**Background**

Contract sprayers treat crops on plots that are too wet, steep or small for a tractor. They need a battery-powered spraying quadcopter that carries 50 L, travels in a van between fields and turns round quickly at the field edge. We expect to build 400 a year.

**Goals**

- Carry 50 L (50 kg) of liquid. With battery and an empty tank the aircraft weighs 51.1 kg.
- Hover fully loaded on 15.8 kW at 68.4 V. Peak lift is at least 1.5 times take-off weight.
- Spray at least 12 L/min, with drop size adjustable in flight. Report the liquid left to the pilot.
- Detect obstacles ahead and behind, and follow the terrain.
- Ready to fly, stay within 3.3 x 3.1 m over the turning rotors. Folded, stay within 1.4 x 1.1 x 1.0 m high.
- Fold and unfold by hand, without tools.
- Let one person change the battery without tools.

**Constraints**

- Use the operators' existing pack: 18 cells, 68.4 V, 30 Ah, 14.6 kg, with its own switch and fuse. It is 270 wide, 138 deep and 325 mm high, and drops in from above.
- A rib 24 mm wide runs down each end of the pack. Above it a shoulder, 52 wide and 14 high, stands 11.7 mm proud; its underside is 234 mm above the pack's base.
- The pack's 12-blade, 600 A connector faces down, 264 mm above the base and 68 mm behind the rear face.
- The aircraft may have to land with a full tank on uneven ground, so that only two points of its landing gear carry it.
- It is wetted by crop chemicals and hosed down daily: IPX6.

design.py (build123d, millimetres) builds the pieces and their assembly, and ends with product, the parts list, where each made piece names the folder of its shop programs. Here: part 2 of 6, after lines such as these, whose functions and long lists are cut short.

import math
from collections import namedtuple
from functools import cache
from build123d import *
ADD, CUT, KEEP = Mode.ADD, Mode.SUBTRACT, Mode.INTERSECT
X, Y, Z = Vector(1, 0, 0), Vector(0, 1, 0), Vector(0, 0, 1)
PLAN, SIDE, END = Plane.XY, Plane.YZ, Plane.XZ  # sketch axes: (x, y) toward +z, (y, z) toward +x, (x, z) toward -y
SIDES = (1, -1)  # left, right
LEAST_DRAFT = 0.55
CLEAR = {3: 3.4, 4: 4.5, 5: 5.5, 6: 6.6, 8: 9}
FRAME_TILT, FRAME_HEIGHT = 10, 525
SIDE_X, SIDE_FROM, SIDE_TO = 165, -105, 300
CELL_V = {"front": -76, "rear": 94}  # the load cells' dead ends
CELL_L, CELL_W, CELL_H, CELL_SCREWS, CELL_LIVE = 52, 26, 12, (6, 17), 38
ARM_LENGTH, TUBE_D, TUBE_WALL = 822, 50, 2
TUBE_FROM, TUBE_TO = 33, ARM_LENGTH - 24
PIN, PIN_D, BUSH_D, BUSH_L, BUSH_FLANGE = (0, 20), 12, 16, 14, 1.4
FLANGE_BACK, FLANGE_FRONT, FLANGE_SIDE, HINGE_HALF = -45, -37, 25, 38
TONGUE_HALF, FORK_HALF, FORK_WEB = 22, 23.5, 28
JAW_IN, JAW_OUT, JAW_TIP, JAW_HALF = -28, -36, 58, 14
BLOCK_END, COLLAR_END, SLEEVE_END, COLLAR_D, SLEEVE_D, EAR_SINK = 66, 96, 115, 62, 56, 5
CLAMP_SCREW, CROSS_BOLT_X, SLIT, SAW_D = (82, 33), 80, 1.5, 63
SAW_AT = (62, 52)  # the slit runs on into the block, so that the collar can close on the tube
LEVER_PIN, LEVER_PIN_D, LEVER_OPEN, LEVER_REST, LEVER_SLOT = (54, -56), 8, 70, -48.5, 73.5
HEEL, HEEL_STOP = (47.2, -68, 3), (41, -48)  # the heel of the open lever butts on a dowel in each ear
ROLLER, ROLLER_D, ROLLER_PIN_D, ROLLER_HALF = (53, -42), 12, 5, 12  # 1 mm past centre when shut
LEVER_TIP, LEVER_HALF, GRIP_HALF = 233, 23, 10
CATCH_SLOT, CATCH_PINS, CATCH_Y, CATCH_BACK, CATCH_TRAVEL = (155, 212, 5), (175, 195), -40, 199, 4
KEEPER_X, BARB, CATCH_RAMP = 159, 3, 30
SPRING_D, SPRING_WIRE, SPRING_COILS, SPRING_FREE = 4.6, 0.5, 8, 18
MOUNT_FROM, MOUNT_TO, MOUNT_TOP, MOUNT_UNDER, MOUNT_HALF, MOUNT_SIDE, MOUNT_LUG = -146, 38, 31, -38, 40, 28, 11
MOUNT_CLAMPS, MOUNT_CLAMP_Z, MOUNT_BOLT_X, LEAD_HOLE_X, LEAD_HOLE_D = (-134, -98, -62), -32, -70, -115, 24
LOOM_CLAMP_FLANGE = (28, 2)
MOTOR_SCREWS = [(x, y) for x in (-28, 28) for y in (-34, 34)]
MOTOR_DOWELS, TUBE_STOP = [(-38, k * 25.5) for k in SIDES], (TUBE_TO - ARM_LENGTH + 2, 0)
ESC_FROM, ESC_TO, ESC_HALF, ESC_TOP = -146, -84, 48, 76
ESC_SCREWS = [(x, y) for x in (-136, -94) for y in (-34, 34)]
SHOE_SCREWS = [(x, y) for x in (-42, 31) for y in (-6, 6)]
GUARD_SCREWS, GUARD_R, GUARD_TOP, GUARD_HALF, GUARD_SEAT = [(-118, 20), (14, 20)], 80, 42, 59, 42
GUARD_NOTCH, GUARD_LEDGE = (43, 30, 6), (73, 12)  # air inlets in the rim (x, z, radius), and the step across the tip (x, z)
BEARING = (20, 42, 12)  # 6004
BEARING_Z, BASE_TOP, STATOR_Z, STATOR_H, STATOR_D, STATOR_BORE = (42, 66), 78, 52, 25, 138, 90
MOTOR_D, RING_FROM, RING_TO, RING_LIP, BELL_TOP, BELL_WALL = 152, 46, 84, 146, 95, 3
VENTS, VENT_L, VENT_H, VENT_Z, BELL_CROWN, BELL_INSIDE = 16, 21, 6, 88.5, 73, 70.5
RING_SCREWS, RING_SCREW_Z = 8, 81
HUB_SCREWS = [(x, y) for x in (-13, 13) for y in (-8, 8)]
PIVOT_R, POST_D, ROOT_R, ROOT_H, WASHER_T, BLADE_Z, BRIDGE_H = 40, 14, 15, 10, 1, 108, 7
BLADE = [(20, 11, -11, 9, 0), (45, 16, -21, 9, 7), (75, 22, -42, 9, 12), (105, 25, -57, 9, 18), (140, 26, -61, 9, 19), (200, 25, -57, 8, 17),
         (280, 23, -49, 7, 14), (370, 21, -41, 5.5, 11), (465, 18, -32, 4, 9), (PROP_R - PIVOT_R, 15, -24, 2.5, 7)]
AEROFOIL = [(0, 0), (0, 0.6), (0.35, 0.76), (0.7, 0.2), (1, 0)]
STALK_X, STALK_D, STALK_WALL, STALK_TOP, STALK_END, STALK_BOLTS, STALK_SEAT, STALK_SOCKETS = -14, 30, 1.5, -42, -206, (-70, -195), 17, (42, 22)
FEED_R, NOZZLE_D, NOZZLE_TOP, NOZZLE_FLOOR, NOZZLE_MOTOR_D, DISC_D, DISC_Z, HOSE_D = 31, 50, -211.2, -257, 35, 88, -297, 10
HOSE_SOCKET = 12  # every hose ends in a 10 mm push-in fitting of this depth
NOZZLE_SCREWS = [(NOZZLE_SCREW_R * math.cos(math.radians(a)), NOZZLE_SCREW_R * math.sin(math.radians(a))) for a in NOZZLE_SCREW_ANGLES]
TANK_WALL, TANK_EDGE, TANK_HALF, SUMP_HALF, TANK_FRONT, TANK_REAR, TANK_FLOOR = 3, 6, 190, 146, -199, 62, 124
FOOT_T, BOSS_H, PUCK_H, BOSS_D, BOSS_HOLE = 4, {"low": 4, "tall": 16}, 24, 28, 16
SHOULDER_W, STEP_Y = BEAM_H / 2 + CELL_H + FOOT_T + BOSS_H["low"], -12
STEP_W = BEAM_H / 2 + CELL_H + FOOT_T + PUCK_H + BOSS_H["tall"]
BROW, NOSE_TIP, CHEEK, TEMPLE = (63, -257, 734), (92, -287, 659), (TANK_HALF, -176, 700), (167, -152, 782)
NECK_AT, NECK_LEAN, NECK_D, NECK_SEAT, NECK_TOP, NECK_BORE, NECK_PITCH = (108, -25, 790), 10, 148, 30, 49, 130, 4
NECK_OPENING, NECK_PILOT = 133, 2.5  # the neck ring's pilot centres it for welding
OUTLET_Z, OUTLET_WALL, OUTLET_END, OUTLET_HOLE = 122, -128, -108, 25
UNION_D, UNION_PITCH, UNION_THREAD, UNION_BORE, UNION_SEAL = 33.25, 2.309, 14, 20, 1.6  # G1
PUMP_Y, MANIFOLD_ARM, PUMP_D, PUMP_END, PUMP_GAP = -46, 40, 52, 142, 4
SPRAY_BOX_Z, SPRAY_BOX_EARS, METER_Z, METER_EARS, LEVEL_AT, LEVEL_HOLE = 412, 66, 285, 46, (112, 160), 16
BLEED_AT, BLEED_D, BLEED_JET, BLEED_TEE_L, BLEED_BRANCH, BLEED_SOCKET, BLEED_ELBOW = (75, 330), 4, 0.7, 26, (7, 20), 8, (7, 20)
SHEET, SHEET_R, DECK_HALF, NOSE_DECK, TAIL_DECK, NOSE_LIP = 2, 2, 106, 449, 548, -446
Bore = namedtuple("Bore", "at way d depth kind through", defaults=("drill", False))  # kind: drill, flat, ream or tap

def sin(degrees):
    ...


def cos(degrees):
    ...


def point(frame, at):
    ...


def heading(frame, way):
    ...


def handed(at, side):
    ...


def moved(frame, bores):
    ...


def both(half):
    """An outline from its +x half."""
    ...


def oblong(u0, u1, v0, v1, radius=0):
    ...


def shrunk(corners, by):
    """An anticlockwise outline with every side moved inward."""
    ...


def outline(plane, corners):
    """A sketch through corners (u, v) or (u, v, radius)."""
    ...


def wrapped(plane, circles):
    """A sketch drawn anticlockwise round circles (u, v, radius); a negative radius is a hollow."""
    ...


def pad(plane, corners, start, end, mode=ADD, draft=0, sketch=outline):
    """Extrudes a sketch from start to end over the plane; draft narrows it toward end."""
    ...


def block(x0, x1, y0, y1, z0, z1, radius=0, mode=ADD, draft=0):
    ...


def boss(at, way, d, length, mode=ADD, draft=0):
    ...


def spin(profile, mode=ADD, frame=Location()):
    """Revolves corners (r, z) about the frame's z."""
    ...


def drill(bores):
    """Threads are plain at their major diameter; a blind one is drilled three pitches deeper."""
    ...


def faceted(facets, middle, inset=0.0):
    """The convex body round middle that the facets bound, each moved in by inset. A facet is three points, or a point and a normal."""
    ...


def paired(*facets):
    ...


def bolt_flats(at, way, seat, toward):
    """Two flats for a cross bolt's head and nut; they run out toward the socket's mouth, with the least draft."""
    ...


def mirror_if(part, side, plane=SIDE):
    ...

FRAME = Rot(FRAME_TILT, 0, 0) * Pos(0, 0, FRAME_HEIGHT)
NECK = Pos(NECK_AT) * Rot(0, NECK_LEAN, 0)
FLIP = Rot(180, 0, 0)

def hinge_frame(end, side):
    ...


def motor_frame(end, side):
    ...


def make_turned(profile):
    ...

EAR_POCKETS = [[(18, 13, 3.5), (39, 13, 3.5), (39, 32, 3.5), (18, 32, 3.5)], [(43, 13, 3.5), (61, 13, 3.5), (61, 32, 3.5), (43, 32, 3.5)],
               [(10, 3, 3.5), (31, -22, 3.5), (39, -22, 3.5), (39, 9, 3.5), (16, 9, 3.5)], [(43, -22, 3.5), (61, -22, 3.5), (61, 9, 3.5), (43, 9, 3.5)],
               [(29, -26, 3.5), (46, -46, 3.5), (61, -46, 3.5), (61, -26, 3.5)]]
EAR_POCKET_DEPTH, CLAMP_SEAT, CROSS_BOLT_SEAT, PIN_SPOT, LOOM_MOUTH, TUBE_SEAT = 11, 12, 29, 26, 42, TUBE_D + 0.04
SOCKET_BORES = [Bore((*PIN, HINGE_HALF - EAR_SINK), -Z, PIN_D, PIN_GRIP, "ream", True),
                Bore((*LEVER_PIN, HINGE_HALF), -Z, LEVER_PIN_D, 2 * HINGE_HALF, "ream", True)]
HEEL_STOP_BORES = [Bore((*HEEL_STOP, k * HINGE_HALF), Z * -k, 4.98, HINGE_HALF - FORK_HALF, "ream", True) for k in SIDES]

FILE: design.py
COLLAR_BORES = [Bore((*CLAMP_SCREW, HINGE_HALF), -Z, 10, HINGE_HALF - CLAMP_SEAT, "flat"),
                Bore((CROSS_BOLT_X, 0, HINGE_HALF), -Z, 10, HINGE_HALF - CROSS_BOLT_SEAT, "flat"),
                Bore((*CLAMP_SCREW, CLAMP_SEAT), -Z, CLEAR[5], CLAMP_SEAT, through=False), Bore((*CLAMP_SCREW, 0), -Z, 5, 24, "tap", True),
                Bore((CROSS_BOLT_X, 0, CROSS_BOLT_SEAT), -Z, CLEAR[5], 8, through=True), Bore((CROSS_BOLT_X, 0, -24), -Z, 5, 8, "tap", True)]


def make_arm_socket():
    """The moving half: a fork round the tongue, ears for the lever, and a slit collar for the tube."""
    with BuildPart() as socket:
        pad(PLAN, [(*LEVER_PIN, 10), (BLOCK_END - 8, -58, 8), (BLOCK_END, 41, 0), (BLOCK_END - 10, 46.5, -9.5), (*PIN, 17)], -HINGE_HALF, HINGE_HALF,
            sketch=wrapped)
        pad(SIDE, [(0, 0, COLLAR_D / 2), (LEVER_REST + 3.05, 6, 3), (LEVER_REST + 3.05, -6, 3), (0, 0, COLLAR_D / 2 + 1e-3), (37, -10, 4), (37, 10, 4)],
            BLOCK_END, COLLAR_END, sketch=wrapped)
        boss((COLLAR_END, 0, 0), X, SLEEVE_D, SLEEVE_END - COLLAR_END)
        block(-30, FORK_WEB, -80, 50, -FORK_HALF, FORK_HALF, mode=CUT)
        pad(SIDE, [(-80, -FORK_HALF), (JAW_IN, -FORK_HALF, 9.5), (JAW_IN, FORK_HALF, 9.5), (-80, FORK_HALF)], FORK_WEB, LEVER_SLOT, CUT)
        spin([(0, FORK_WEB), (LOOM_MOUTH / 2, FORK_WEB), (LOOM_MOUTH / 2, TUBE_FROM), (TUBE_SEAT / 2, TUBE_FROM), (TUBE_SEAT / 2, SLEEVE_END - 0.6),
              (TUBE_SEAT / 2 + 0.6, SLEEVE_END),
              (0, SLEEVE_END)], CUT, Rot(0, 90, 0))
        pad(PLAN, [(*SAW_AT, SAW_D / 2), (SLEEVE_END + 40, SAW_AT[1], SAW_D / 2)], -SLIT / 2, SLIT / 2, CUT, sketch=wrapped)
        for k in SIDES:
            boss((*PIN, k * HINGE_HALF), Z * -k, PIN_SPOT, EAR_SINK, CUT)
            for pocket in EAR_POCKETS:
                pad(PLAN, pocket, k * HINGE_HALF, k * (HINGE_HALF - EAR_POCKET_DEPTH), CUT)
        drill(SOCKET_BORES + COLLAR_BORES + HEEL_STOP_BORES)
    return socket.part


LEVER_BORES = [Bore((*LEVER_PIN, LEVER_HALF), -Z, LEVER_PIN_D, 2 * LEVER_HALF, "ream", True),
               Bore((*ROLLER, LEVER_HALF), -Z, ROLLER_PIN_D - 0.02, 2 * LEVER_HALF, "ream", True)]
LEVER_SIDE = [(40, -LEVER_HALF), (108, -LEVER_HALF, 20), (147, -GRIP_HALF, 20), (LEVER_TIP + 1, -GRIP_HALF), (LEVER_TIP + 1, GRIP_HALF),
              (147, GRIP_HALF, 20), (108, LEVER_HALF, 20), (40, LEVER_HALF)]
CATCH_PIN_BORES = [Bore((x, CATCH_Y, GRIP_HALF), -Z, 2.98, 2 * GRIP_HALF, "ream", True) for x in CATCH_PINS]


def make_latch_lever():
    with BuildPart() as lever:
        pad(PLAN, [HEEL, (62, -70.5, -8), (98, -48.6, 9), (146, -66, -20), (204, -66, -20), (LEVER_TIP - 2, -50, 2), (204, -54, 20), (142, -54, 20),
                   (98, LEVER_REST + 12, -12),
                   (63.5, LEVER_REST + 4.5, -4.5), (*ROLLER, 5.5)], -LEVER_HALF, LEVER_HALF, sketch=wrapped)
        pad(END, LEVER_SIDE, 20, 80, KEEP)
        block(40, 70, LEVER_REST, -30, -ROLLER_HALF, ROLLER_HALF, mode=CUT)
        pad(END, oblong(*CATCH_SLOT[:2], -CATCH_SLOT[2], CATCH_SLOT[2], 2.6), 20, 80, CUT)
        drill(LEVER_BORES + CATCH_PIN_BORES)
    return lever.part


CATCH_NOSE = KEEPER_X + 5.3


def make_lever_catch():
    with BuildPart() as catch:
        ramp = 3.8 * sin(CATCH_RAMP) / cos(CATCH_RAMP)
        pad(PLAN, [(CATCH_NOSE, CATCH_Y + 0.2), (CATCH_NOSE + 4.5, CATCH_Y + 0.2), (CATCH_NOSE + 4.5, -45), (179, -45), (182, -49), (185, -45),
                   (188, -45), (191, -48), (196, -45), (CATCH_BACK, -45),
                   (CATCH_BACK, -35), (CATCH_NOSE + ramp, -35), (CATCH_NOSE, CATCH_Y + 1.2)], 0, CATCH_SLOT[2] - 0.2, draft=0.6)
        for x in CATCH_PINS:
            pad(PLAN, [(x - CATCH_TRAVEL + 0.1, CATCH_Y, 1.6), (x - 0.1, CATCH_Y, 1.6)], 0, CATCH_SLOT[2], CUT, -0.6, wrapped)
        pad(PLAN, oblong(CATCH_PINS[0] + 4, CATCH_PINS[1] - CATCH_TRAVEL - 4, CATCH_Y - 2.5, CATCH_Y + 2.5, 1), 0, CATCH_SLOT[2], CUT, -0.6)  # cored out
        mirror(about=PLAN)
        boss((CATCH_BACK - 1, CATCH_Y, 0), X, SPRING_D - 2 * SPRING_WIRE - 0.4, 8)
    return catch.part


def make_catch_spring():
    return make_turned(oblong(SPRING_D / 2 - SPRING_WIRE, SPRING_D / 2, 0, CATCH_SLOT[1] - CATCH_BACK))


def make_catch_keeper():
    with BuildPart() as keeper:
        boss((KEEPER_X, 0, 0), X, TUBE_D + 6, 12, draft=1)
        pad(SIDE, oblong(-45, -26, -4, 4), KEEPER_X, KEEPER_X + 5 + BARB, draft=1)
        pad(PLAN, [(KEEPER_X + 5, CATCH_Y), (KEEPER_X + 5, -27.7), (KEEPER_X + 12, -27.7), (KEEPER_X + 12, -46),
                   (KEEPER_X + 5 + BARB - 5 * sin(CATCH_RAMP) / cos(CATCH_RAMP), -46),
                   (KEEPER_X + 5 + BARB, CATCH_Y - 1), (KEEPER_X + 5 + BARB, CATCH_Y - 0.1)], -4.5, 4.5, CUT)
        boss((KEEPER_X, 0, 0), X, TUBE_D + 0.1, 12, CUT, -0.6)
    return keeper.part


def make_arm_tube(end="front", side=1):
    """Roll-wrapped carbon, bought cut and drilled; drawn in the drive unit's axes."""
    root = motor_frame(end, side).inverse() * hinge_frame(end, side)
    with BuildPart() as tube:
        boss((TUBE_FROM - ARM_LENGTH, 0, 0), X, TUBE_D, TUBE_TO - TUBE_FROM)
        boss((TUBE_FROM - ARM_LENGTH, 0, 0), X, TUBE_D - 2 * TUBE_WALL, TUBE_TO - TUBE_FROM, CUT)
        drill(moved(root, [Bore((CROSS_BOLT_X, 0, 30), -Z, 5.2, 60)]) + [Bore((MOUNT_BOLT_X, 30, 0), -Y, 5.2, 60),
                                                                         Bore((LEAD_HOLE_X, 0, 0), Z, LEAD_HOLE_D, 30)])
    return tube.part


# ---------------------------------------------------------------- drive unit

MOUNT_R = TUBE_D / 2 + 0.05
MOUNT_SLIT, MOUNT_LEAD_IN = 2, 0.8
MOUNT_RIM = [(MOUNT_LUG, MOUNT_UNDER), (MOUNT_LUG, -25.3, 1), (MOUNT_SIDE, -16, 24), (MOUNT_SIDE, MOUNT_TOP - 4, 1), (MOUNT_HALF, MOUNT_TOP - 4),
             (MOUNT_HALF, MOUNT_TOP)]
MOUNT_WALL, GUARD_SLEEVE_D, GUARD_FLANGE = 5, 6, 0.8
MOUNT_VOID = [(MOUNT_SIDE - MOUNT_WALL, 16, 0.5), (MOUNT_SIDE - MOUNT_WALL, MOUNT_TOP - 3.5, 1.5), (10, MOUNT_TOP - 3.5, 0.5), (18, 22, 15)]


def mount_bores():
    bores = [Bore((*at, MOUNT_TOP), -Z, CLEAR[5], 4, through=True) for at in MOTOR_SCREWS] + [Bore((*at, MOUNT_TOP), -Z, CLEAR[4], 4, through=True)
                                                                                              for at in ESC_SCREWS]
    bores += [Bore((x, MOUNT_LUG, MOUNT_CLAMP_Z), -Y, CLEAR[5], MOUNT_LUG - 1, through=True) for x in MOUNT_CLAMPS]
    bores += [Bore((x, -MOUNT_LUG, MOUNT_CLAMP_Z), Y, 5, MOUNT_LUG - 1, "tap", True) for x in MOUNT_CLAMPS]
    bores += [Bore((MOUNT_BOLT_X, k * MOUNT_SIDE, 0), Y * -k, CLEAR[5], 4, through=True) for k in SIDES]
    bores += [Bore((x, k * MOUNT_SIDE, z), Y * -k, 4, MOUNT_WALL, "tap", True) for x, z in GUARD_SCREWS for k in SIDES]
    bores += [Bore((*at, MOUNT_UNDER), Z, 4, 15, "tap", True) for at in SHOE_SCREWS]
    bores += [Bore((x, 0, MOUNT_UNDER), Z, d, 15, through=True) for x, d in ((STALK_X, 16), (STALK_X + FEED_R, 16))]
    bores += [Bore((*at, MOUNT_TOP), -Z, 4, 5, "ream") for at in MOTOR_DOWELS] + [Bore((*TUBE_STOP, MOUNT_TOP), -Z, 3.98, 7, "ream", True)]
    return bores + [Bore((LEAD_HOLE_X, 0, MOUNT_TOP), -Z, LEAD_HOLE_D, 10, through=True)]


LOOM_CLAMP_SEAT = [Bore((LEAD_HOLE_X, 0, MOUNT_TOP), -Z, *LOOM_CLAMP_FLANGE, "flat")]


def make_motor_mount(machined=True):
    """An extruded split sleeve with a platform for motor and controller."""
    with BuildPart() as mount:
        pad(SIDE, both(MOUNT_RIM), MOUNT_FROM, MOUNT_TO)
        boss((MOUNT_FROM, 0, 0), X, 2 * MOUNT_R, MOUNT_TO - MOUNT_FROM, CUT)
        for k in SIDES:
            pad(SIDE, [(k * y, z, r) for y, z, r in MOUNT_VOID], MOUNT_FROM, MOUNT_TO, CUT)
        if machined:
            block(MOUNT_FROM, MOUNT_TO, -MOUNT_SLIT / 2, MOUNT_SLIT / 2, MOUNT_UNDER, 0, mode=CUT)
            boss((MOUNT_FROM, 0, 0), X, 2 * (MOUNT_R + MOUNT_LEAD_IN), 2 * MOUNT_LEAD_IN, CUT, 45)
            drill(LOOM_CLAMP_SEAT + mount_bores())
    return mount.part


SEAT_R, BEARING_GAP = BEARING[1] / 2 - 0.008, (BEARING_Z[0] + BEARING[2], BEARING_Z[1])
BASE_PROFILE = [(SEAT_R + 0.6, MOUNT_TOP), (49.5, MOUNT_TOP), (50, MOUNT_TOP + 0.5), (50, 45), (47, 48), (47, STATOR_Z),
                (STATOR_BORE / 2 - 0.02, STATOR_Z), (STATOR_BORE / 2 - 0.02, BASE_TOP - 1),
                (STATOR_BORE / 2 - 0.6, BASE_TOP), (SEAT_R + 0.6, BASE_TOP), (SEAT_R, BASE_TOP - 0.6), (SEAT_R, BEARING_GAP[1]), (18.5, BEARING_GAP[1]),
                (18.5, BEARING_GAP[0]),
                (SEAT_R, BEARING_GAP[0]), (SEAT_R, MOUNT_TOP + 0.6)]
BASE_BORES = [Bore((*at, MOUNT_TOP), Z, 5, 10, "tap") for at in MOTOR_SCREWS]
BASE_DOWEL_BORES = [Bore((*at, MOUNT_TOP), Z, 4.1, 6) for at in MOTOR_DOWELS]
BASE_WINDOWS, WINDOW_R, WINDOW_W, WINDOW_ARC, AIR_GATE_W, AIR_GATE_H = 4, 32.3, 16.6, 54, 28, 10


def arc_slot(radius, width, sweep, count, start, end):
    """Cuts count curved slots round z, the first centred on +x."""
    with BuildSketch(PLAN.offset(start)) as slots:
        for k in range(count):
            SlotArc(Edge.make_circle(radius, PLAN, k * 360 / count - sweep / 2, k * 360 / count + sweep / 2), width)
    for face in slots.sketch.faces():
        extrude(face, abs(end - start), dir=Z * math.copysign(1, end - start), mode=CUT)


def make_motor_base():
    """Bearing housing and stator carrier. Air enters by four gates in its foot and rises through the windows."""
    with BuildPart() as base:
        spin(BASE_PROFILE)
        arc_slot(WINDOW_R, WINDOW_W, WINDOW_ARC, BASE_WINDOWS, MOUNT_TOP, BASE_TOP)
        with PolarLocations(WINDOW_R + 12, BASE_WINDOWS), Locations((0, 0, MOUNT_TOP)):
            Box(24, AIR_GATE_W, 2 * AIR_GATE_H, mode=CUT)
        drill(BASE_BORES + BASE_DOWEL_BORES)
    return base.part


HUB_FACE, JOURNAL_R = BELL_TOP - BELL_WALL, BEARING[0] / 2 + 0.005
SHAFT_PROFILE = [(0, BEARING_Z[0] + 0.3), (JOURNAL_R - 0.5, BEARING_Z[0] + 0.3), (JOURNAL_R, BEARING_Z[0] + 1.1), (JOURNAL_R, BASE_TOP),
                 (12.5, BASE_TOP), (12.5, HUB_FACE - 8),
                 (20, HUB_FACE - 8), (20, HUB_FACE), (6.99, HUB_FACE), (6.99, BELL_TOP + 2.5), (6.5, BELL_TOP + 3), (0, BELL_TOP + 3)]
SHAFT_END_BORE = Bore((0, 0, BEARING_Z[0] + 0.3), Z, 8, 16, "tap")
SHAFT_BORES = [Bore((*at, HUB_FACE), -Z, 5, 8, "tap", True) for at in HUB_SCREWS]
SPACER_PROFILE = oblong(BEARING[0] / 2 + 0.1, 12.5, *BEARING_GAP)
END_WASHER_T = 3
END_WASHER_PROFILE = oblong(CLEAR[8] / 2, 12.5, 0, END_WASHER_T)
BELL_LIP = STATOR_Z + STATOR_H + 1.2
BELL_PROFILE = [(7, HUB_FACE), (BELL_INSIDE - 0.4, HUB_FACE), (BELL_INSIDE, HUB_FACE - 0.4), (BELL_INSIDE, BELL_LIP), (RING_LIP / 2 - 0.52, BELL_LIP),
                (RING_LIP / 2 - 0.02, BELL_LIP + 0.5), (RING_LIP / 2 - 0.02, RING_TO),
                (MOTOR_D / 2 - 0.5, RING_TO), (MOTOR_D / 2 - 0.5, RING_TO + 1), (BELL_CROWN, BELL_TOP), (7, BELL_TOP)]
RING_BORES = [Bore((MOTOR_D / 2 * cos(a), MOTOR_D / 2 * sin(a), RING_SCREW_Z), (-cos(a), -sin(a), 0), 3, MOTOR_D / 2 - BELL_INSIDE, "tap", True)
              for a in (360 * k / RING_SCREWS + 180 / VENTS for k in range(RING_SCREWS))]
BELL_BORES = [Bore((*at, BELL_TOP), -Z, CLEAR[5], BELL_WALL, through=True) for at in HUB_SCREWS]


def make_motor_shaft():
    with BuildPart() as shaft:
        spin(SHAFT_PROFILE)
        drill([SHAFT_END_BORE, *SHAFT_BORES])
    return shaft.part


def make_bearing_spacer():
    return make_turned(SPACER_PROFILE)


def make_end_washer():
    return make_turned(END_WASHER_PROFILE)


def make_motor_bell():
    """The bars between its oval vents are the fan that draws air up through the windings."""
    with BuildPart() as bell:
        spin(BELL_PROFILE)
        with BuildSketch(*[SIDE.rotated((0, 0, 360 * k / VENTS)).offset(BELL_INSIDE - 3) for k in range(VENTS)]) as vents:
            with Locations((0, VENT_Z)):
                SlotOverall(VENT_L, VENT_H)
        extrude(vents.sketch, 12, mode=CUT)
        drill(BELL_BORES + RING_BORES)
    return bell.part


def make_stator():
    """A wound stack of 36 teeth."""
    top = STATOR_Z + STATOR_H
    with BuildPart() as stator:
        spin([(STATOR_BORE / 2, STATOR_Z), (52, STATOR_Z), (53.5, STATOR_Z - 4), (64.5, STATOR_Z - 4), (66, STATOR_Z), (STATOR_D / 2, STATOR_Z),
              (STATOR_D / 2, top), (66, top), (64.5, top + 4), (53.5, top + 4), (52, top), (STATOR_BORE / 2, top)])
        with PolarLocations(62, 36):
            Box(20.5, 1.6, 200, mode=CUT)
    return stator.part


def make_magnet_ring():
    """Bonded to the bell and pinned by eight set screws."""
    with BuildPart() as ring:
        spin([(RING_LIP / 2, RING_FROM), (MOTOR_D / 2, RING_FROM), (MOTOR_D / 2, RING_TO), (RING_LIP / 2, RING_TO), (RING_LIP / 2, STATOR_Z + STATOR_H + 1),
              (STATOR_D / 2 + 0.6, STATOR_Z + STATOR_H + 1), (STATOR_D / 2 + 0.6, STATOR_Z - 1), (RING_LIP / 2, STATOR_Z - 1)])
        drill([b._replace(d=3.05) for b in RING_BORES])
    return ring.part


ROOT_SEAT, BRIDGE_Z = BLADE_Z - ROOT_H / 2 - WASHER_T, BLADE_Z + ROOT_H / 2 + WASHER_T
# Each post pilots the bridge and is clamped to it metal to metal, at 20 N m, so that the bridge ties the two posts together. An O-ring
# in the bridge presses the washers on the blade's root, and gives the friction
POST_PILOT, POST_PLAY, POST_ROOT_R, HUB_ROOT_R, PIVOT_RING, RING_GROOVE = 3.5, 0.04, 1, 3, 1.5, (18.2, 1.2)
POST_TOP, BRIDGE_WEB, BRIDGE_STEP, WASHER_CHAMFER = BRIDGE_Z + POST_PILOT, 2, 2.5, 0.75
BRIDGE_SLOT, ROOT_HOLE = (PIVOT_R + 11.3, 8, 2.5), 27
BRIDGE_SHOULDER = [(PIVOT_R + 4, ROOT_R + 5), (PIVOT_R + 7, 6.5, 3.5), (PIVOT_R + ROOT_R + 5, 6.5), (PIVOT_R + ROOT_R + 5, ROOT_R + 5)]
BLADE_WASHER_PROFILE = [(POST_D / 2 + 0.1, 0), (ROOT_R - 0.5, 0), (ROOT_R - 0.5, WASHER_T), (POST_D / 2 + 0.1 + WASHER_CHAMFER, WASHER_T),
                        (POST_D / 2 + 0.1, WASHER_T - WASHER_CHAMFER)]
HUB_TOP, HUB_HALF, HUB_SEAT = BRIDGE_Z - 2, 20, BELL_TOP + 11
PROP_CLAMP_BORES = [Bore((*at, HUB_TOP), -Z, 9.5, HUB_TOP - HUB_SEAT, "flat")
                    for at in HUB_SCREWS] + [Bore((*at, HUB_SEAT), -Z, CLEAR[5], HUB_SEAT - BELL_TOP, through=True) for at in HUB_SCREWS] + \
                   [Bore((k * PIVOT_R, 0, POST_TOP), -Z, 8, POST_TOP - BELL_TOP, "tap", True)
                    for k in SIDES] + [Bore((0, 0, HUB_TOP), -Z, 14, HUB_TOP - BELL_TOP, "ream", True)]
BRIDGE_BORES = [Bore((k * PIVOT_R, 0, BRIDGE_Z + BRIDGE_H), -Z, 8.4, BRIDGE_H, through=True) for k in SIDES]
BRIDGE_SEATS = [Bore((k * PIVOT_R, 0, BRIDGE_Z), Z, d, depth, "flat") for d, depth in (RING_GROOVE, (POST_D, POST_PILOT)) for k in SIDES]
# Both posts enter the bridge at once, so posts and seats are held to close places.
POST_POSITION, PILOT_Z = 0.03, BRIDGE_Z + POST_PILOT - 1
TOLERANCES = {name: {"features": [{"at": [k * PIVOT_R, 0, PILOT_Z], "d": d, "size": size, "position": POST_POSITION} for k in SIDES]}
              for name, d, size in (("Propeller clamp", POST_D - POST_PLAY, "h8"), ("Propeller bridge", POST_D, "H8"))}


def make_propeller_clamp():
    r = (POST_D - POST_PLAY) / 2
    with BuildPart() as clamp:
        pad(PLAN, [(PIVOT_R, 0, ROOT_R), (-PIVOT_R, 0, ROOT_R)], BELL_TOP, HUB_TOP, sketch=wrapped)
        for k in SIDES:
            pad(END, [(k * HUB_HALF, ROOT_SEAT, HUB_ROOT_R), (k * 60, ROOT_SEAT), (k * 60, HUB_TOP), (k * HUB_HALF, HUB_TOP)], -20, 20, CUT)
            spin([(0, ROOT_SEAT - 1), (r + 2, ROOT_SEAT - 1), (r + 2, ROOT_SEAT), (r, ROOT_SEAT, POST_ROOT_R), (r, POST_TOP - 0.3), (r - 0.3, POST_TOP), (0, POST_TOP)],
                 frame=Pos(k * PIVOT_R, 0))
        drill(PROP_CLAMP_BORES)
    return clamp.part


def make_propeller_bridge():
    with BuildPart() as bridge:
        pad(PLAN, [(PIVOT_R, 0, ROOT_R), (0, 100, -89), (-PIVOT_R, 0, ROOT_R), (0, -100, -89)], BRIDGE_Z, BRIDGE_Z + BRIDGE_H, sketch=wrapped)
        for k in SIDES:
            block(k * 4, k * 28, -6, 6, BRIDGE_Z + BRIDGE_WEB, BRIDGE_Z + BRIDGE_H, 4, CUT)
            x, length, width = BRIDGE_SLOT
            pad(PLAN, [(k * x, j * (length - width) / 2, width / 2) for j in SIDES], BRIDGE_Z + BRIDGE_WEB, BRIDGE_Z + BRIDGE_H, CUT, sketch=wrapped)
            for j in SIDES:  # the round ends are stepped down on each side of the slot
                pad(PLAN, [(k * c[0], j * c[1], *c[2:]) for c in BRIDGE_SHOULDER], BRIDGE_Z + BRIDGE_H - BRIDGE_STEP, BRIDGE_Z + BRIDGE_H, CUT)
        drill(BRIDGE_BORES + BRIDGE_SEATS)
    return bridge.part


def make_pivot_ring():
    with BuildPart() as ring:
        Torus((POST_D + PIVOT_RING) / 2, PIVOT_RING / 2)
    return ring.part


def make_blade_washer():
    """Its chamfer lies over the radius at the post's root."""
    return make_turned(BLADE_WASHER_PROFILE)

def blade_station(station):
    """The blade's sizes at any distance from the pivot, on smooth curves through BLADE."""
    k = min(sum(row[0] <= station for row in BLADE), len(BLADE) - 1)
    a, b = BLADE[k - 1], BLADE[k]
    t, span = (station - a[0]) / (b[0] - a[0]), b[0] - a[0]
    slope = lambda i, n: (BLADE[min(i + 1, len(BLADE) - 1)][n] - BLADE[max(i - 1, 0)][n]) / (BLADE[min(i + 1, len(BLADE) - 1)][0] - BLADE[max(i - 1, 0)][0])
    return [(1 + 2 * t) * (1 - t) ** 2 * a[n] + t * (1 - t) ** 2 * span * slope(k - 1, n) + t * t * (3 - 2 * t) * b[n] + t * t * (t - 1) * span * slope(k, n) for n in range(1, 5)]


def blade_section(station):
    """A cambered aerofoil; AEROFOIL gives the control points of one skin as shares of chord and thickness."""
    lead, trail, thick, pitch = blade_station(station)
    chord, camber, rise = (lead - trail) / cos(pitch), 0.16 * min(pitch / 12, 1), min(pitch / 6, 2.5)
    along, across = Vector(0, -cos(pitch), -sin(pitch)), Vector(0, -sin(pitch), cos(pitch))
    skins = [Edge.make_bezier(*[Vector(station, lead, rise) + along * (t * chord) + across * (face * (share * thick + 0.4 * t) + camber * chord * t * (1 - t)) for t, share in AEROFOIL])
             for face in SIDES]
    return Face(Wire([skins[0], Edge.make_line(skins[0] @ 1, skins[1] @ 1), skins[1]]))


def make_blade(hand=1):
    """Carbon skins on a foam core, bought in balanced pairs; hand 1 turns anticlockwise."""
    with BuildPart() as blade:
        loft([blade_section(BLADE[0][0] + (BLADE[-1][0] - BLADE[0][0]) * k / 23) for k in range(24)])
        pad(PLAN, [(0, 0, ROOT_R), (24, 0, 13.5)], -ROOT_H / 2, ROOT_H / 2, sketch=wrapped)
        for x, d in ((0, POST_D), (ROOT_HOLE, 3)):
            boss((x, 0, -ROOT_H), Z, d, 2 * ROOT_H, CUT)
    return mirror_if(blade.part, hand, END)


ESC_BORES = [Bore((*at, MOUNT_TOP), Z, 4, 8, "tap") for at in ESC_SCREWS]
LAMP_Z = 56
# The loom's round plug passes the hinge, the tube and the mount, and goes into the controller from below. A split clamp then closes on the
# leads behind it; the controller holds the clamp's flange in the mount, so the clamp takes the loom's pull and the plug cannot back out
ESC_PLUG_D, ESC_PLUG_L, PHASE_PITCH, PHASE_Z = 20, 18, 9, MOUNT_TOP + 5
LOOM_LEADS = {"plus": (-6, 7), "minus": (6, 7), "signal": (0, 4)}  # across the arm, and diameter
PHASE_PLUG = (ESC_TO - 12, ESC_TO + 3, -PHASE_PITCH - 4, PHASE_PITCH + 4, PHASE_Z - 4, PHASE_Z + 4)
PHASE_BORES = [Bore((ESC_TO, k * 17, PHASE_Z), -X, 3, 7, "tap") for k in SIDES]


def make_loom_clamp():
    """Its ribs, which pinch each sheath by 0.5, are left off."""
    (flange, height), r = LOOM_CLAMP_FLANGE, LEAD_HOLE_D / 2 + 0.02
    with BuildPart() as clamp:
        spin([(0, MOUNT_TOP - 8), (r - 0.5, MOUNT_TOP - 8), (r, MOUNT_TOP - 7), (r, MOUNT_TOP - height), (flange / 2 - 0.2, MOUNT_TOP - height),
              (flange / 2 - 0.2, MOUNT_TOP), (0, MOUNT_TOP)])
        for across, d in LOOM_LEADS.values():
            boss((0, across, MOUNT_TOP), -Z, d, 8, CUT)
    return clamp.part


def make_controller_plug():
    with BuildPart() as plug:
        boss((LEAD_HOLE_X, 0, MOUNT_TOP), Z, ESC_PLUG_D, ESC_PLUG_L)
        block(LEAD_HOLE_X - 12, LEAD_HOLE_X - 8, -8, 8, MOUNT_TOP + 4, MOUNT_TOP + ESC_PLUG_L, mode=CUT)  # key flat
    return plug.part


def make_phase_plug():
    """Two screws hold its flange to the controller."""
    with BuildPart() as plug:
        block(*PHASE_PLUG)
        pad(SIDE, oblong(-21, 21, *PHASE_PLUG[4:], 2), ESC_TO, PHASE_PLUG[1])
        for b in PHASE_BORES:
            boss(b.at, X, CLEAR[3], PHASE_PLUG[1] - ESC_TO, CUT)
    return plug.part


def make_speed_controller():
    with BuildPart() as case:
        block(ESC_FROM, ESC_TO, -ESC_HALF, ESC_HALF, MOUNT_TOP, ESC_TOP - 11, 4)
        for k in range(11):
            pad(END, [(ESC_FROM + 2, ESC_TOP - 11), (ESC_TO - 2, ESC_TOP - 11), (ESC_TO - 10, ESC_TOP), (ESC_FROM + 10, ESC_TOP)], 8.8 * (k - 5) - 1.2,
                8.8 * (k - 5) + 1.2)
        pad(END, [(ESC_FROM + 20, ESC_TOP), (ESC_FROM + 24, ESC_TOP - 4), (ESC_TO - 24, ESC_TOP - 4), (ESC_TO - 20, ESC_TOP)], -ESC_HALF, ESC_HALF, CUT)
        for k in SIDES:  # a sunken panel in each end, and the seam of the lid
            pad(END, [(ESC_FROM + 8, 53), (ESC_TO - 8, 53), (ESC_TO - 18, 62), (ESC_FROM + 18, 62)], k * (ESC_HALF - 1.5), k * ESC_HALF, CUT)
            block(ESC_FROM, ESC_TO, k * (ESC_HALF - 0.5), k * ESC_HALF, MOUNT_TOP + 6, MOUNT_TOP + 6.6, mode=CUT)
        add(make_controller_plug(), mode=CUT)
        block(*PHASE_PLUG, mode=CUT)
        drill(ESC_BORES + PHASE_BORES)
    return case.part


def make_arm_lamp():
    with BuildPart() as lens:
        pad(SIDE, oblong(-32, 32, LAMP_Z - 17, LAMP_Z + 7, 4), ESC_FROM, ESC_FROM - 7, draft=15)
    return lens.part


def guard_room():
    """What the mount, the motor's foot, its cooling air and the controller take."""
    with BuildPart() as room:
        controller = [(-190, MOUNT_TOP - 1.4), (ESC_TO + 2, MOUNT_TOP - 1.4), (ESC_TO + 2, 50), (ESC_TO + 24, 56), (ESC_TO + 24, 110), (-190, 110)]
        for corners, depth in ((oblong(-190, MOUNT_TO + 1.5, -22, 60), MOUNT_SIDE), (oblong(-190, MOUNT_TO + 1.5, -70, 0), 22),
                               (oblong(-190, MOUNT_TO + 1.5, MOUNT_TOP - 5.2, 110), MOUNT_HALF + 1),
                               (controller, ESC_HALF + 0.5), *[(oblong(x - 6.5, x + 6.5, 20, 35), MOUNT_HALF + 0.5)
                                                               for x, _ in MOTOR_SCREWS[::2] + ESC_SCREWS[::2]]):
            pad(END, corners, 1, -depth, draft=1.5)
        boss((MOUNT_BOLT_X, -1, 0), Y, 17, MOUNT_HALF, draft=1.5)
        spin([(0, MOUNT_TOP - 2.5), (56, MOUNT_TOP - 0.5), (76, GUARD_TOP + 5), (0, GUARD_TOP + 7)])  # a dish that leads air to the motor
        x, z, r = GUARD_NOTCH
        pad(END, [(x, z, r), (x, GUARD_TOP + 10, r + 2)], -20, -GUARD_R, draft=-1.5, sketch=wrapped)
    return room.part


def make_motor_guard(hand=1):
    under = MOUNT_UNDER + 2
    with BuildPart() as guard:
        pad(PLAN, [(0, 0, GUARD_R), (-78, GUARD_HALF - 9, 8), (-78, 9 - GUARD_HALF, 8)], under, GUARD_TOP, sketch=wrapped)
        split(bisect_by=Plane((0, 0, GUARD_TOP), z_dir=(0, 0.03, 1)), keep=Keep.BOTTOM)
        pad(END, [(-66, under), (-66, 40), (-88, ESC_TOP - 4, 4), (-138, ESC_TOP - 4, 4), (-150, 56, 4), (-150, 14, 4), (-136, under)], 0, -GUARD_HALF,
            draft=1.5)
        add(faceted([((0, 0, 0), Y), ((0, 0, under), (0, -0.03, 1)), ((0, GUARD_R, 14), (0, 1, -0.92)), ((GUARD_R, 0, 6), (1, 0.03, -0.62)),
                     ((57, 57, 12), (0.7, 0.7, -0.75)), ((-110, GUARD_HALF, 6), (-0.06, 1, -0.6))], (0, 20, 10)), mode=KEEP)
        add(guard_room(), mode=CUT)
        x, z = GUARD_LEDGE
        pad(END, [(x + 12, z - 6), (x, z), (x, z + 10), (x + 12, z + 18)], 0, -GUARD_HALF, CUT, -1.5)
        for x, z in GUARD_SCREWS:
            boss((x, MOUNT_SIDE - 1, z), Y, GUARD_SLEEVE_D, GUARD_SEAT, CUT)
            boss((x, GUARD_SEAT, z), Y, 11, 50, CUT, -1.5)
    return mirror_if(guard.part, hand, END)


def make_guard_sleeve():
    """Its flange holds the foam, and the screw clamps through its body."""
    foot, r = MOUNT_SIDE - GUARD_SEAT, GUARD_SLEEVE_D / 2 + 0.1
    return make_turned([(2.1, foot), (r, foot), (r, 0), (5, 0), (5, GUARD_FLANGE), (2.1, GUARD_FLANGE)])


SHOE_OUTLINE = oblong(-50, 39, -18, 18, 6)


def make_blanking_plate():
    with BuildPart() as plate:
        pad(PLAN, SHOE_OUTLINE, MOUNT_UNDER - SHEET, MOUNT_UNDER)
        drill([Bore((*at, MOUNT_UNDER), -Z, CLEAR[4], SHEET, through=True) for at in SHOE_SCREWS])
    return plate.part


# ---------------------------------------------------------------- nozzle, drawn about its own axis

def stalk_bolt(z):
    return [Bore((0, 19, z), -Y, CLEAR[4], 38, through=True)]


def stalk_seat(z, way, depth, drilled):
    """A socket for the stalk's end, moulded small and drilled to size."""
    if drilled:
        boss(Z * z, way, STALK_D, depth, CUT)
    else:
        boss(Z * z, way, STALK_D - 1, depth, CUT, -LEAST_DRAFT)


def make_nozzle_bracket(drilled=True):
    with BuildPart() as bracket:
        pad(PLAN, [(x - STALK_X, y + math.copysign(1.5, y), r) for x, y, r in SHOE_OUTLINE], MOUNT_UNDER, STALK_TOP, draft=1)
        boss((0, 0, STALK_TOP), -Z, STALK_D + 8, STALK_SOCKETS[0], draft=1)
        for k in SIDES:  # cheeks beside the hose
            with BuildPart(mode=Mode.PRIVATE) as cheek:
                block(10, 52, k * 11, k * 14.4, STALK_TOP, STALK_TOP - 30, draft=1)
                pad(END, [(0, STALK_TOP), (52, STALK_TOP), (44, STALK_TOP - 15), (24, STALK_TOP - 18), (8, STALK_TOP - 30), (0, STALK_TOP - 30)], -20, 20, KEEP)
            add(cheek.part)
        stalk_seat(STALK_TOP, -Z, STALK_SOCKETS[0], drilled)
        bolt_flats(Z * STALK_BOLTS[0], Y, STALK_SEAT, -Z)
        drill([Bore((x - STALK_X, y, MOUNT_UNDER), -Z, CLEAR[4], 4, through=True) for x, y in SHOE_SCREWS])
        drill([Bore((x, 0, MOUNT_UNDER), -Z, 16, 4, through=True) for x in (0, FEED_R)] + stalk_bolt(STALK_BOLTS[0]) * drilled)
    return bracket.part


def make_hose_bush():
    """Lines the holes in bracket and mount for the hose and the nozzle's lead."""
    return make_turned([(6.5, STALK_TOP - 1.5), (10, STALK_TOP - 1.5), (10, STALK_TOP), (8.15, STALK_TOP), (8.15, -MOUNT_R - 1), (6.5, -MOUNT_R - 1)])


def make_nozzle_stalk():
    with BuildPart() as stalk:
        spin(oblong(STALK_D / 2 - STALK_WALL, STALK_D / 2, STALK_END, STALK_TOP))
        for z in STALK_BOLTS:
            drill(stalk_bolt(z))
    return stalk.part


CAP_MOUTH, CAP_SCREW_Z, CAP_BORE, CAP_COLLAR = STALK_END + STALK_SOCKETS[1], NOZZLE_TOP + 3.5, 16, STALK_D / 2 + 2.8
NOZZLE_CAP_OUTSIDE = [(CAP_COLLAR - 0.4, CAP_MOUTH), (CAP_COLLAR, CAP_MOUTH - 0.4), (CAP_COLLAR, NOZZLE_TOP + 11), (NOZZLE_D / 2 + 1, NOZZLE_TOP + 5),
                      (NOZZLE_D / 2 + 1, NOZZLE_TOP)]
NOZZLE_CAP_INSIDE = [(STALK_D / 2 + 0.52, CAP_MOUTH), (STALK_D / 2 + 0.02, CAP_MOUTH - 0.5), (STALK_D / 2 + 0.02, STALK_END), (CAP_BORE / 2, STALK_END),
                     (CAP_BORE / 2, NOZZLE_TOP)]
CAP_SCREW_BORES = [Bore((*at, CAP_SCREW_Z + 7), -Z, 6.5, 7, "flat") for at in NOZZLE_SCREWS] + \
                  [Bore((*at, CAP_SCREW_Z), -Z, 3.2, CAP_SCREW_Z - NOZZLE_TOP, through=True) for at in NOZZLE_SCREWS]
CAP_BOLT_SEATS = [Bore((0, k * CAP_COLLAR, STALK_BOLTS[1]), Y * -k, 10, CAP_COLLAR - STALK_SEAT, "flat") for k in SIDES]


def make_nozzle_cap():
    """It presses a gap pad on the motor's end and leads the heat into the stalk, on which it is set with thermal paste."""
    with BuildPart() as cap:
        spin([*NOZZLE_CAP_OUTSIDE, *NOZZLE_CAP_INSIDE[::-1]])
        drill(CAP_SCREW_BORES + CAP_BOLT_SEATS + stalk_bolt(STALK_BOLTS[1]))
    return cap.part


FEED_TOP, VALVE_STEM, CHAMBER = -230, 10, [(0, 0, 20), (FEED_R, 0, 9)]
CHAMBER_PILOT, VALVE_THREAD, MOTOR_PEGS = 1.2, 20, [(0, k * 12.5) for k in SIDES]
FEED_BORE = [Bore((FEED_R, 0, FEED_TOP), -Z, VALVE_STEM, FEED_TOP - NOZZLE_FLOOR + CHAMBER_PILOT, "tap", True)]
NOZZLE_MOTOR_Z = NOZZLE_FLOOR + 3
NOZZLE_MOTOR_TOP, GAP_PAD, NOZZLE_PLUG = NOZZLE_MOTOR_Z + 42, 1, (12, 14)


def make_nozzle_housing(drilled=True):
    """A sleeve for the motor, a feed channel beside it, and a tube that keeps liquid off the shaft."""
    with BuildPart() as housing:
        boss((0, 0, NOZZLE_FLOOR), Z, NOZZLE_MOTOR_D + 8, NOZZLE_TOP - NOZZLE_FLOOR, draft=0.6)
        for at in NOZZLE_SCREWS:
            boss((*at, NOZZLE_FLOOR), Z, 8, NOZZLE_TOP - NOZZLE_FLOOR, draft=0.6)
        boss((FEED_R, 0, NOZZLE_FLOOR), Z, 17.6, FEED_TOP - NOZZLE_FLOOR, draft=1)
        pad(PLAN, CHAMBER, NOZZLE_FLOOR, NOZZLE_MOTOR_Z, draft=1, sketch=wrapped)
        pad(PLAN, [(x, y, r - 2.65) for x, y, r in CHAMBER], NOZZLE_FLOOR, NOZZLE_FLOOR - CHAMBER_PILOT, draft=3, sketch=wrapped)
        boss((0, 0, NOZZLE_FLOOR), -Z, 16, 6, draft=1)
        block(18, FEED_R - 5, -2, 2, NOZZLE_FLOOR, FEED_TOP, draft=0.6)
        boss((0, 0, NOZZLE_MOTOR_Z), Z, NOZZLE_MOTOR_D + 0.15, 50, CUT, -0.6)
        for at in MOTOR_PEGS:  # they enter the motor's face holes, 25 apart, and take its torque
            boss((*at, NOZZLE_MOTOR_Z), Z, 2.8, 3, draft=2)
        boss((0, 0, NOZZLE_MOTOR_Z), -Z, 12, 4, CUT)  # seat of the 6 x 12 x 4 lip seal
        boss((0, 0, NOZZLE_MOTOR_Z), -Z, 8, 20, CUT)
        boss((FEED_R, 0, FEED_TOP), -Z, 8.2, FEED_BORE[0].depth, CUT, 0.6)
        drill(FEED_BORE * drilled)
        for at in NOZZLE_SCREWS:
            boss((*at, NOZZLE_TOP), -Z, 2.5, 14, CUT, LEAST_DRAFT)
            boss((*at, NOZZLE_FLOOR), Z, 3.4, 27, CUT, 0.6)
    return housing.part


def make_feed_chamber():
    """Welded under the housing; it leads the liquid from the channel to the disc's well."""
    with BuildPart() as chamber:
        pad(PLAN, CHAMBER, NOZZLE_FLOOR, NOZZLE_FLOOR - 10, draft=2, sketch=wrapped)
        boss((0, 0, NOZZLE_FLOOR - 10), -Z, 30, 12, draft=2)
        pad(PLAN, [(x, y, r - 2.5) for x, y, r in CHAMBER], NOZZLE_FLOOR, NOZZLE_FLOOR - 7.5, CUT, 2, wrapped)
        boss((0, 0, NOZZLE_FLOOR - 7), -Z, 25, 20, CUT, 2)
    return chamber.part


DISC_VANES, VANE_TOP, DISC_HUB = 12, DISC_Z + 5.5, DISC_Z + 12.5


def make_spray_disc():
    with BuildPart() as disc:
        boss((0, 0, DISC_Z), Z, DISC_D, 2.5, draft=2)
        boss((0, 0, DISC_Z), Z, 12, DISC_HUB - DISC_Z, draft=1)
        with PolarLocations(33, DISC_VANES), Locations((0, 0, VANE_TOP - 1.5)):
            Box(20, 1.6, 3)
        with PolarLocations(38.5, DISC_VANES), Locations((0, 0, VANE_TOP + 0.6)):  # shoulders that centre the shroud for welding
            Box(3, 1.6, 1.2)
        with BuildSketch(PLAN.offset(DISC_Z + 2.5)):  # a D bore drives it
            Circle(3.02)
            with Locations((3.52, 0)):
                Rectangle(2, 8, mode=CUT)
        extrude(amount=12, taper=-LEAST_DRAFT, mode=CUT)
        boss((0, 0, DISC_Z), Z, CLEAR[3], 3, CUT)
    return disc.part


def make_disc_shroud():
    return make_turned([(DISC_D / 2, VANE_TOP), (DISC_D / 2 - 0.2, VANE_TOP + 2.5), (30, VANE_TOP + 15), (17, VANE_TOP + 16), (17, VANE_TOP + 13.5),
                        (29, VANE_TOP + 12.5), (40, VANE_TOP + 2), (40.2, VANE_TOP)])


def make_nozzle_motor():
    with BuildPart() as motor:
        spin([(3.2, NOZZLE_MOTOR_Z), (NOZZLE_MOTOR_D / 2, NOZZLE_MOTOR_Z), (NOZZLE_MOTOR_D / 2, NOZZLE_MOTOR_TOP), (4, NOZZLE_MOTOR_TOP),
              (4, NOZZLE_MOTOR_TOP - 5), (0, NOZZLE_MOTOR_TOP - 5), (0, NOZZLE_MOTOR_TOP - 6), (10.2, NOZZLE_MOTOR_TOP - 6),
              (10.2, NOZZLE_MOTOR_Z + 5), (3.03, NOZZLE_MOTOR_Z + 5), (3.03, NOZZLE_MOTOR_Z + 0.2)])
        drill([Bore((*at, NOZZLE_MOTOR_Z), Z, 3, 4) for at in MOTOR_PEGS])
    return motor.part


NOZZLE_SHAFT_BORE = [Bore((0, 0, DISC_Z + 2.5), Z, 3, 8, "tap")]


def make_nozzle_rotor():
    with BuildPart() as rotor:
        spin([(0, DISC_Z + 2.5), (3, DISC_Z + 2.5), (3, NOZZLE_MOTOR_Z + 5.05), (10, NOZZLE_MOTOR_Z + 5.05), (10, NOZZLE_MOTOR_TOP - 6.05),
              (0, NOZZLE_MOTOR_TOP - 6.05)])
        block(2.5, 5, -4, 4, DISC_Z, DISC_HUB + 1, mode=CUT)
        drill(NOZZLE_SHAFT_BORE)
    return rotor.part


def make_nozzle_plug():
    """It passes every bush on the lead's way, and the stalk's lower bolt keeps it in the motor."""
    d, height = NOZZLE_PLUG
    return make_turned([(0, -4.5), (4.02, -4.5), (4.02, 0), (d / 2, 0), (d / 2, height, 1), (0, height)])


def make_lip_seal():
    return make_turned(oblong(3, 6, NOZZLE_MOTOR_Z - 4, NOZZLE_MOTOR_Z))


VALVE_TOP = -88


def make_drip_valve():
    return make_turned([(3, FEED_TOP - VALVE_THREAD), (VALVE_STEM / 2, FEED_TOP - VALVE_THREAD), (VALVE_STEM / 2, FEED_TOP), (6, FEED_TOP),
                        (6, FEED_TOP + 8), (4.2, FEED_TOP + 10), (4.2, -172), (6.5, -168), (6.5, VALVE_TOP - 12), (7.5, VALVE_TOP - 11),
                        (7.5, VALVE_TOP), (HOSE_D / 2, VALVE_TOP), (HOSE_D / 2, VALVE_TOP - HOSE_SOCKET), (3, VALVE_TOP - HOSE_SOCKET)])


# ---------------------------------------------------------------- tank and plumbing

SHOULDER = (point(FRAME, (0, 0, SHOULDER_W)), heading(FRAME, Z))
TANK_HEAD = [(BROW, handed(BROW, -1), NOSE_TIP), (NOSE_TIP, handed(NOSE_TIP, -1), (0, -272, 590)), (BROW, handed(BROW, -1), TEMPLE), ((0, 0, 806), Z),
             ((0, TANK_REAR, 0), Y),
             *paired((BROW, NOSE_TIP, CHEEK), (NOSE_TIP, CHEEK, (*CHEEK[:2], 600)), (TEMPLE, (TANK_HALF, -143, 747), (TANK_HALF, -76, 779)), (CHEEK, X),
                     ((TANK_HALF, 0, 779), (TANK_HALF, 50, 779), (80, 0, 806)))]
TANK_CHIN, STEP_BOX = [*TANK_HEAD, SHOULDER, ((0, 0, 565), Z)], (-60, 700)  # behind and under these, the head steps up over the rear feet
# The valley along the roof, and the chamfer where it leaves at the rear.
TANK_VALLEYS = [[((0, TANK_REAR, z), (0, tilt, 1)), ((0, 0, 860), Z), ((0, -300, 0), Y), ((0, 100, 0), Y),
                 *paired(((34, TANK_REAR, z), (-0.39, tilt, 1)))] for z, tilt in ((790, 0), (786, 1))]
FLOOR_SLOPE, SUMP_BEVEL = 16, (15, 15)
FLOOR_DOWN = Vector(0, sin(FLOOR_SLOPE), -cos(FLOOR_SLOPE))
PUMP_SEAT = Plane(Vector(0, PUMP_Y, OUTLET_Z) - FLOOR_DOWN * (PUMP_D / 2 + PUMP_GAP), X, FLOOR_DOWN)  # the sloping floor, over the pumps
TANK_SUMP = [((0, TANK_FRONT, 0), Y), ((0, TANK_REAR, 0), Y), ((0, 0, TANK_FLOOR), Z), ((0, 0, 400), Z),
             (PUMP_SEAT.origin, FLOOR_DOWN), ((0, 10, 170), (9, 10, 170), (0, 50, 216)),
             *paired(((SUMP_HALF, 0, 0), X), ((SUMP_HALF, TANK_FRONT + SUMP_BEVEL[0], 0), (1, -1, 0)), ((SUMP_HALF, TANK_REAR - SUMP_BEVEL[1], 0), (1, 1, 0)),
                     ((SUMP_HALF - 9, 10, 170), (1, 0.75, -0.65)))]
TANK_KEEL = [((0, TANK_FRONT + 9, TANK_FLOOR), (0, 1, 1)), ((0, OUTLET_WALL, 0), Y), ((0, 0, OUTLET_Z - 22), Z), ((0, 0, 175), Z),
             ((0, TANK_FRONT + 2, 0), Y), *paired(((11, 0, OUTLET_Z - 22), (1, 0, -1.1)))]
TANK_TUNNEL = [((0, OUTLET_WALL, 0), Y), ((0, 40, 0), Y), ((0, 0, OUTLET_Z + 28), Z), ((0, 0, 60), Z), *paired(((20, 0, OUTLET_Z + 28), (1, 0, 1.1)))]
TANK_LINES, LINE_HALF, LINE_DEPTH, PANEL_DEPTH, INSERT_D, INSERT_L = (215, 255, 295, 335), 118, 0.6, 2, 6, 8
NECK_BLEND, SHOULDER_BLEND = (2.5, 6), 5  # the neck's outside and inside
# Three sunken fields in each flank leave two slanting ribs. Each field runs out at one corner of the tank
TANK_PANELS = [[(-197, 194), (-36, 282), (-36, 340), (-197, 395)], [(-36, 362), (68, 362), (68, 420), (-164, 420), (-164, 406)],
               [(-146, 184), (68, 184), (68, 258), (-36, 258), (-146, 198)]]
# The parting, as (y, z): through the keel, along the ribs, ahead of the shoulders, over the pad above each rear foot and through the neck.
TANK_PARTING = [(-156, 0), (-156, 204), (-28, 274), (-28, 348), (-170, 397), (-170, 580), (26, 650), (26, 672), (NECK_AT[1], 720), (NECK_AT[1], 900)]
TANK_PAD = oblong(6, 46, 650, 672)
# Beads stiffen the walls and keep them off the beams and the battery when the tank is full
# Each row: a height, and how far the front with the flanks, the rear and the rear corners are set in there.
TANK_WAIST = [(344, 0, 0, 0), (352, 0, 0, 0), (368, 0, 9, 0), (384, 0, 9, 0), (400, 0, 0, 0), (448, 0, 0, 0), (466, 10, 10, 10), (482, 10, 10, 10),
              (500, 0, 0, 0), (598, 0, 0, 0), (620, 0, 14, 14), (660, 0, 14, 14)]
TANK_INSERTS = [Bore((side * x, y, z), way, INSERT_D, INSERT_L + 2.5, "flat") for side in SIDES
                for x, y, z, way in ((SPRAY_BOX_EARS, TANK_FRONT, SPRAY_BOX_Z, Y), (METER_EARS, TANK_REAR, METER_Z, -Y))]
CLIP_AT, CLIP_EAR = 57, 32  # a pump's clip: along the pump from its inlet, and out to its screw


def boss_seat(name, side):
    """Where a boss is welded on the tank, in a jig after it has shrunk; z points out of the tank."""
    if name == "pump":
        return PUMP_SEAT.location * Pos(side * (MANIFOLD_ARM + UNION_SEAL + CLIP_AT), -CLIP_EAR, 0)
    return FRAME * Pos(side * SIDE_X, CELL_V[name] + CELL_LIVE, SHOULDER_W if name == "front" else STEP_W) * FLIP


LEVEL_PORT = Plane((LEVEL_AT[0], TANK_FRONT, LEVEL_AT[1]), X, -Y).location
BLEED_PORTS = [Plane((side * BLEED_AT[0], TANK_REAR, BLEED_AT[1]), -X, Y).location for side in SIDES]
TANK_PORTS = [Bore((0, OUTLET_WALL, OUTLET_Z), -Y, OUTLET_HOLE, TANK_WALL, through=True),
              *[Bore(port.position, heading(port, -Z), LEVEL_HOLE, TANK_WALL, through=True) for port in (LEVEL_PORT, *BLEED_PORTS)],
              *[b for name in ("front", "rear", "pump") for side in SIDES for b in moved(boss_seat(name, side), [Bore((0, 0, 0), -Z, BOSS_HOLE, TANK_WALL, through=True)])]]


def softened(facets, middle, inset):
    return faceted(facets, middle, TANK_EDGE).offset_3d(None, TANK_EDGE - inset, kind=Kind.ARC)


def swollen(facets, middle, by):
    """A hollow in the tank's face, with its edges rounded, grown by the wall."""
    return faceted(facets, middle, 3).offset_3d(None, 3 + by, kind=Kind.ARC)


def tank_waist(inset):
    """The sump from its beads up. Where a wall turns, its inside turns a little higher or lower."""
    def lean(a, b):
        return math.atan2(b[2] - a[2], b[0] - a[0])
    with BuildPart(mode=Mode.PRIVATE) as waist:
        for k, (z, sides, back, corner) in enumerate(TANK_WAIST):
            turn = lean(*TANK_WAIST[k - 1:k + 1]) + lean(*TANK_WAIST[k:k + 2]) if 0 < k < len(TANK_WAIST) - 1 else 0
            half, front, rear = SUMP_HALF - sides, TANK_FRONT + sides, TANK_REAR - back
            corners = both([(half - SUMP_BEVEL[0], front), (half, front + SUMP_BEVEL[0]), (half, TANK_REAR - corner - SUMP_BEVEL[1]),
                            (half - SUMP_BEVEL[1], rear)])
            add(outline(PLAN.offset(z - inset * math.tan(turn / 2)), [(*c, TANK_EDGE - inset) for c in shrunk(corners, inset)]))
        loft(ruled=True)
    return waist.part


def tank_head(inset):
    (front, top), edge = STEP_BOX, TANK_EDGE - inset
    under = lambda y, w: (y, point(FRAME, Z * (w + inset)).Z + (y - point(FRAME, Z * (w + inset)).Y) * sin(FRAME_TILT) / cos(FRAME_TILT))
    with BuildPart(mode=Mode.PRIVATE) as step:
        pad(SIDE, [under(front, SHOULDER_W), (*under(STEP_Y - inset, SHOULDER_W), edge + 2), (*under(STEP_Y - inset, STEP_W), TANK_EDGE + 2 + inset),
                   (*under(TANK_REAR - inset, STEP_W), edge + 2), (TANK_REAR - inset, top), (front, top)], inset - TANK_HALF, TANK_HALF - inset)
        fillet([e for e in step.edges() if abs(e.center().X) > 1 and e.center().Y > front + 1 and e.center().Z < top - 1], edge)
    with BuildPart(mode=Mode.PRIVATE) as head:
        add(softened(TANK_CHIN, (0, -80, 700), inset))
        block(-200, 200, front, 100, 500, top, mode=CUT)
        add(step.part)
        add([swollen(facets, (0, 60, 830), inset) for facets in TANK_VALLEYS], mode=CUT)
    return head.part


def tank_body(inset):
    """The skin, or what lies inset within it: head, neck, waist, sump and keel."""
    r, seat = NECK_D / 2 - inset, NECK_SEAT - inset
    neck = NECK * make_turned([(0, -30), (r, -30), (r, seat, TANK_EDGE - inset), (0, seat)])
    with BuildPart() as body:
        add(tank_head(inset))
        for lobe, blend in ((neck, NECK_BLEND[bool(inset)]), (tank_waist(inset), SHOULDER_BLEND + inset)):
            before = body.part
            add(lobe)
            fillet([e for e in body.edges() if all(s.shell().distance_to(e @ 0.5) < 1e-3 for s in (before, lobe))], blend)
        sump = softened(TANK_SUMP, (0, -80, 300), inset).split(PLAN.offset(TANK_WAIST[0][0]), Keep.BOTTOM)
        add([sump - swollen(TANK_TUNNEL, (0, -50, 100), inset), softened(TANK_KEEL, (0, -150, 140), inset)])
        tank_reliefs(inset)
    return body.part


def tank_reliefs(inset):
    grown = inset * sin(22.5) / cos(22.5)
    for side in SIDES:
        for panel in TANK_PANELS:
            pad(SIDE, shrunk(panel, -grown), side * (SUMP_HALF - inset), side * (SUMP_HALF - inset - PANEL_DEPTH), CUT, 45)
        pad(SIDE, shrunk(TANK_PAD, grown), side * (TANK_HALF - inset), side * (TANK_HALF - inset + PANEL_DEPTH), draft=45)


def tank_skin():
    with BuildPart() as skin:
        add(tank_body(0))
        for z in TANK_LINES:  # level marks
            block(-LINE_HALF, LINE_HALF, TANK_FRONT - 2, TANK_FRONT + LINE_DEPTH, z - 1.5, z + 1.5, mode=CUT)
        for b in TANK_INSERTS:  # blind sockets for brass inserts
            spin([(0, 0), (b.d / 2, 0), (b.d / 2, b.depth, 2), (0, b.depth)], CUT, Plane(b.at, z_dir=b.way).location)
    return skin.part


def tank_room():
    """The inside."""
    with BuildPart() as room:
        add(tank_body(TANK_WALL))
        for z in TANK_LINES:
            block(-LINE_HALF, LINE_HALF, TANK_FRONT, TANK_FRONT + TANK_WALL + LINE_DEPTH / 2, z - 3, z + 3, mode=CUT)
        for b in TANK_INSERTS:
            r, tip = b.d / 2 + TANK_WALL + 0.3, b.depth + TANK_WALL + 0.1
            spin([(0, 0), (r + 1, 0), (r + 1, TANK_WALL), (r, TANK_WALL + 1), (r, tip, 4.8), (0, tip)], CUT, Plane(b.at, z_dir=b.way).location)
    return room.part


def make_tank():
    with BuildPart() as tank:
        add(tank_skin())
        add(tank_room(), mode=CUT)
        boss(point(NECK, (0, 0, NECK_SEAT + 1)), heading(NECK, -Z), NECK_OPENING, TANK_WALL + 2, CUT)
        drill(TANK_PORTS)
    return tank.part


STRAINER_LIP, STRAINER_R = 1.5, 68  # its lip lies flush in the neck, so the seal bears on the neck all round
STRAINER_SEAT = NECK_TOP - STRAINER_LIP
NECK_RING = [(STRAINER_R + 0.3, NECK_TOP), (STRAINER_R + 0.3, STRAINER_SEAT), (NECK_BORE / 2, STRAINER_SEAT), (NECK_BORE / 2, NECK_SEAT - NECK_PILOT),
             (NECK_OPENING / 2 - 0.1, NECK_SEAT - NECK_PILOT), (NECK_OPENING / 2 - 0.1, NECK_SEAT), (NECK_D / 2, NECK_SEAT), (NECK_D / 2, NECK_TOP)]
OUTLET_L = OUTLET_END - OUTLET_WALL
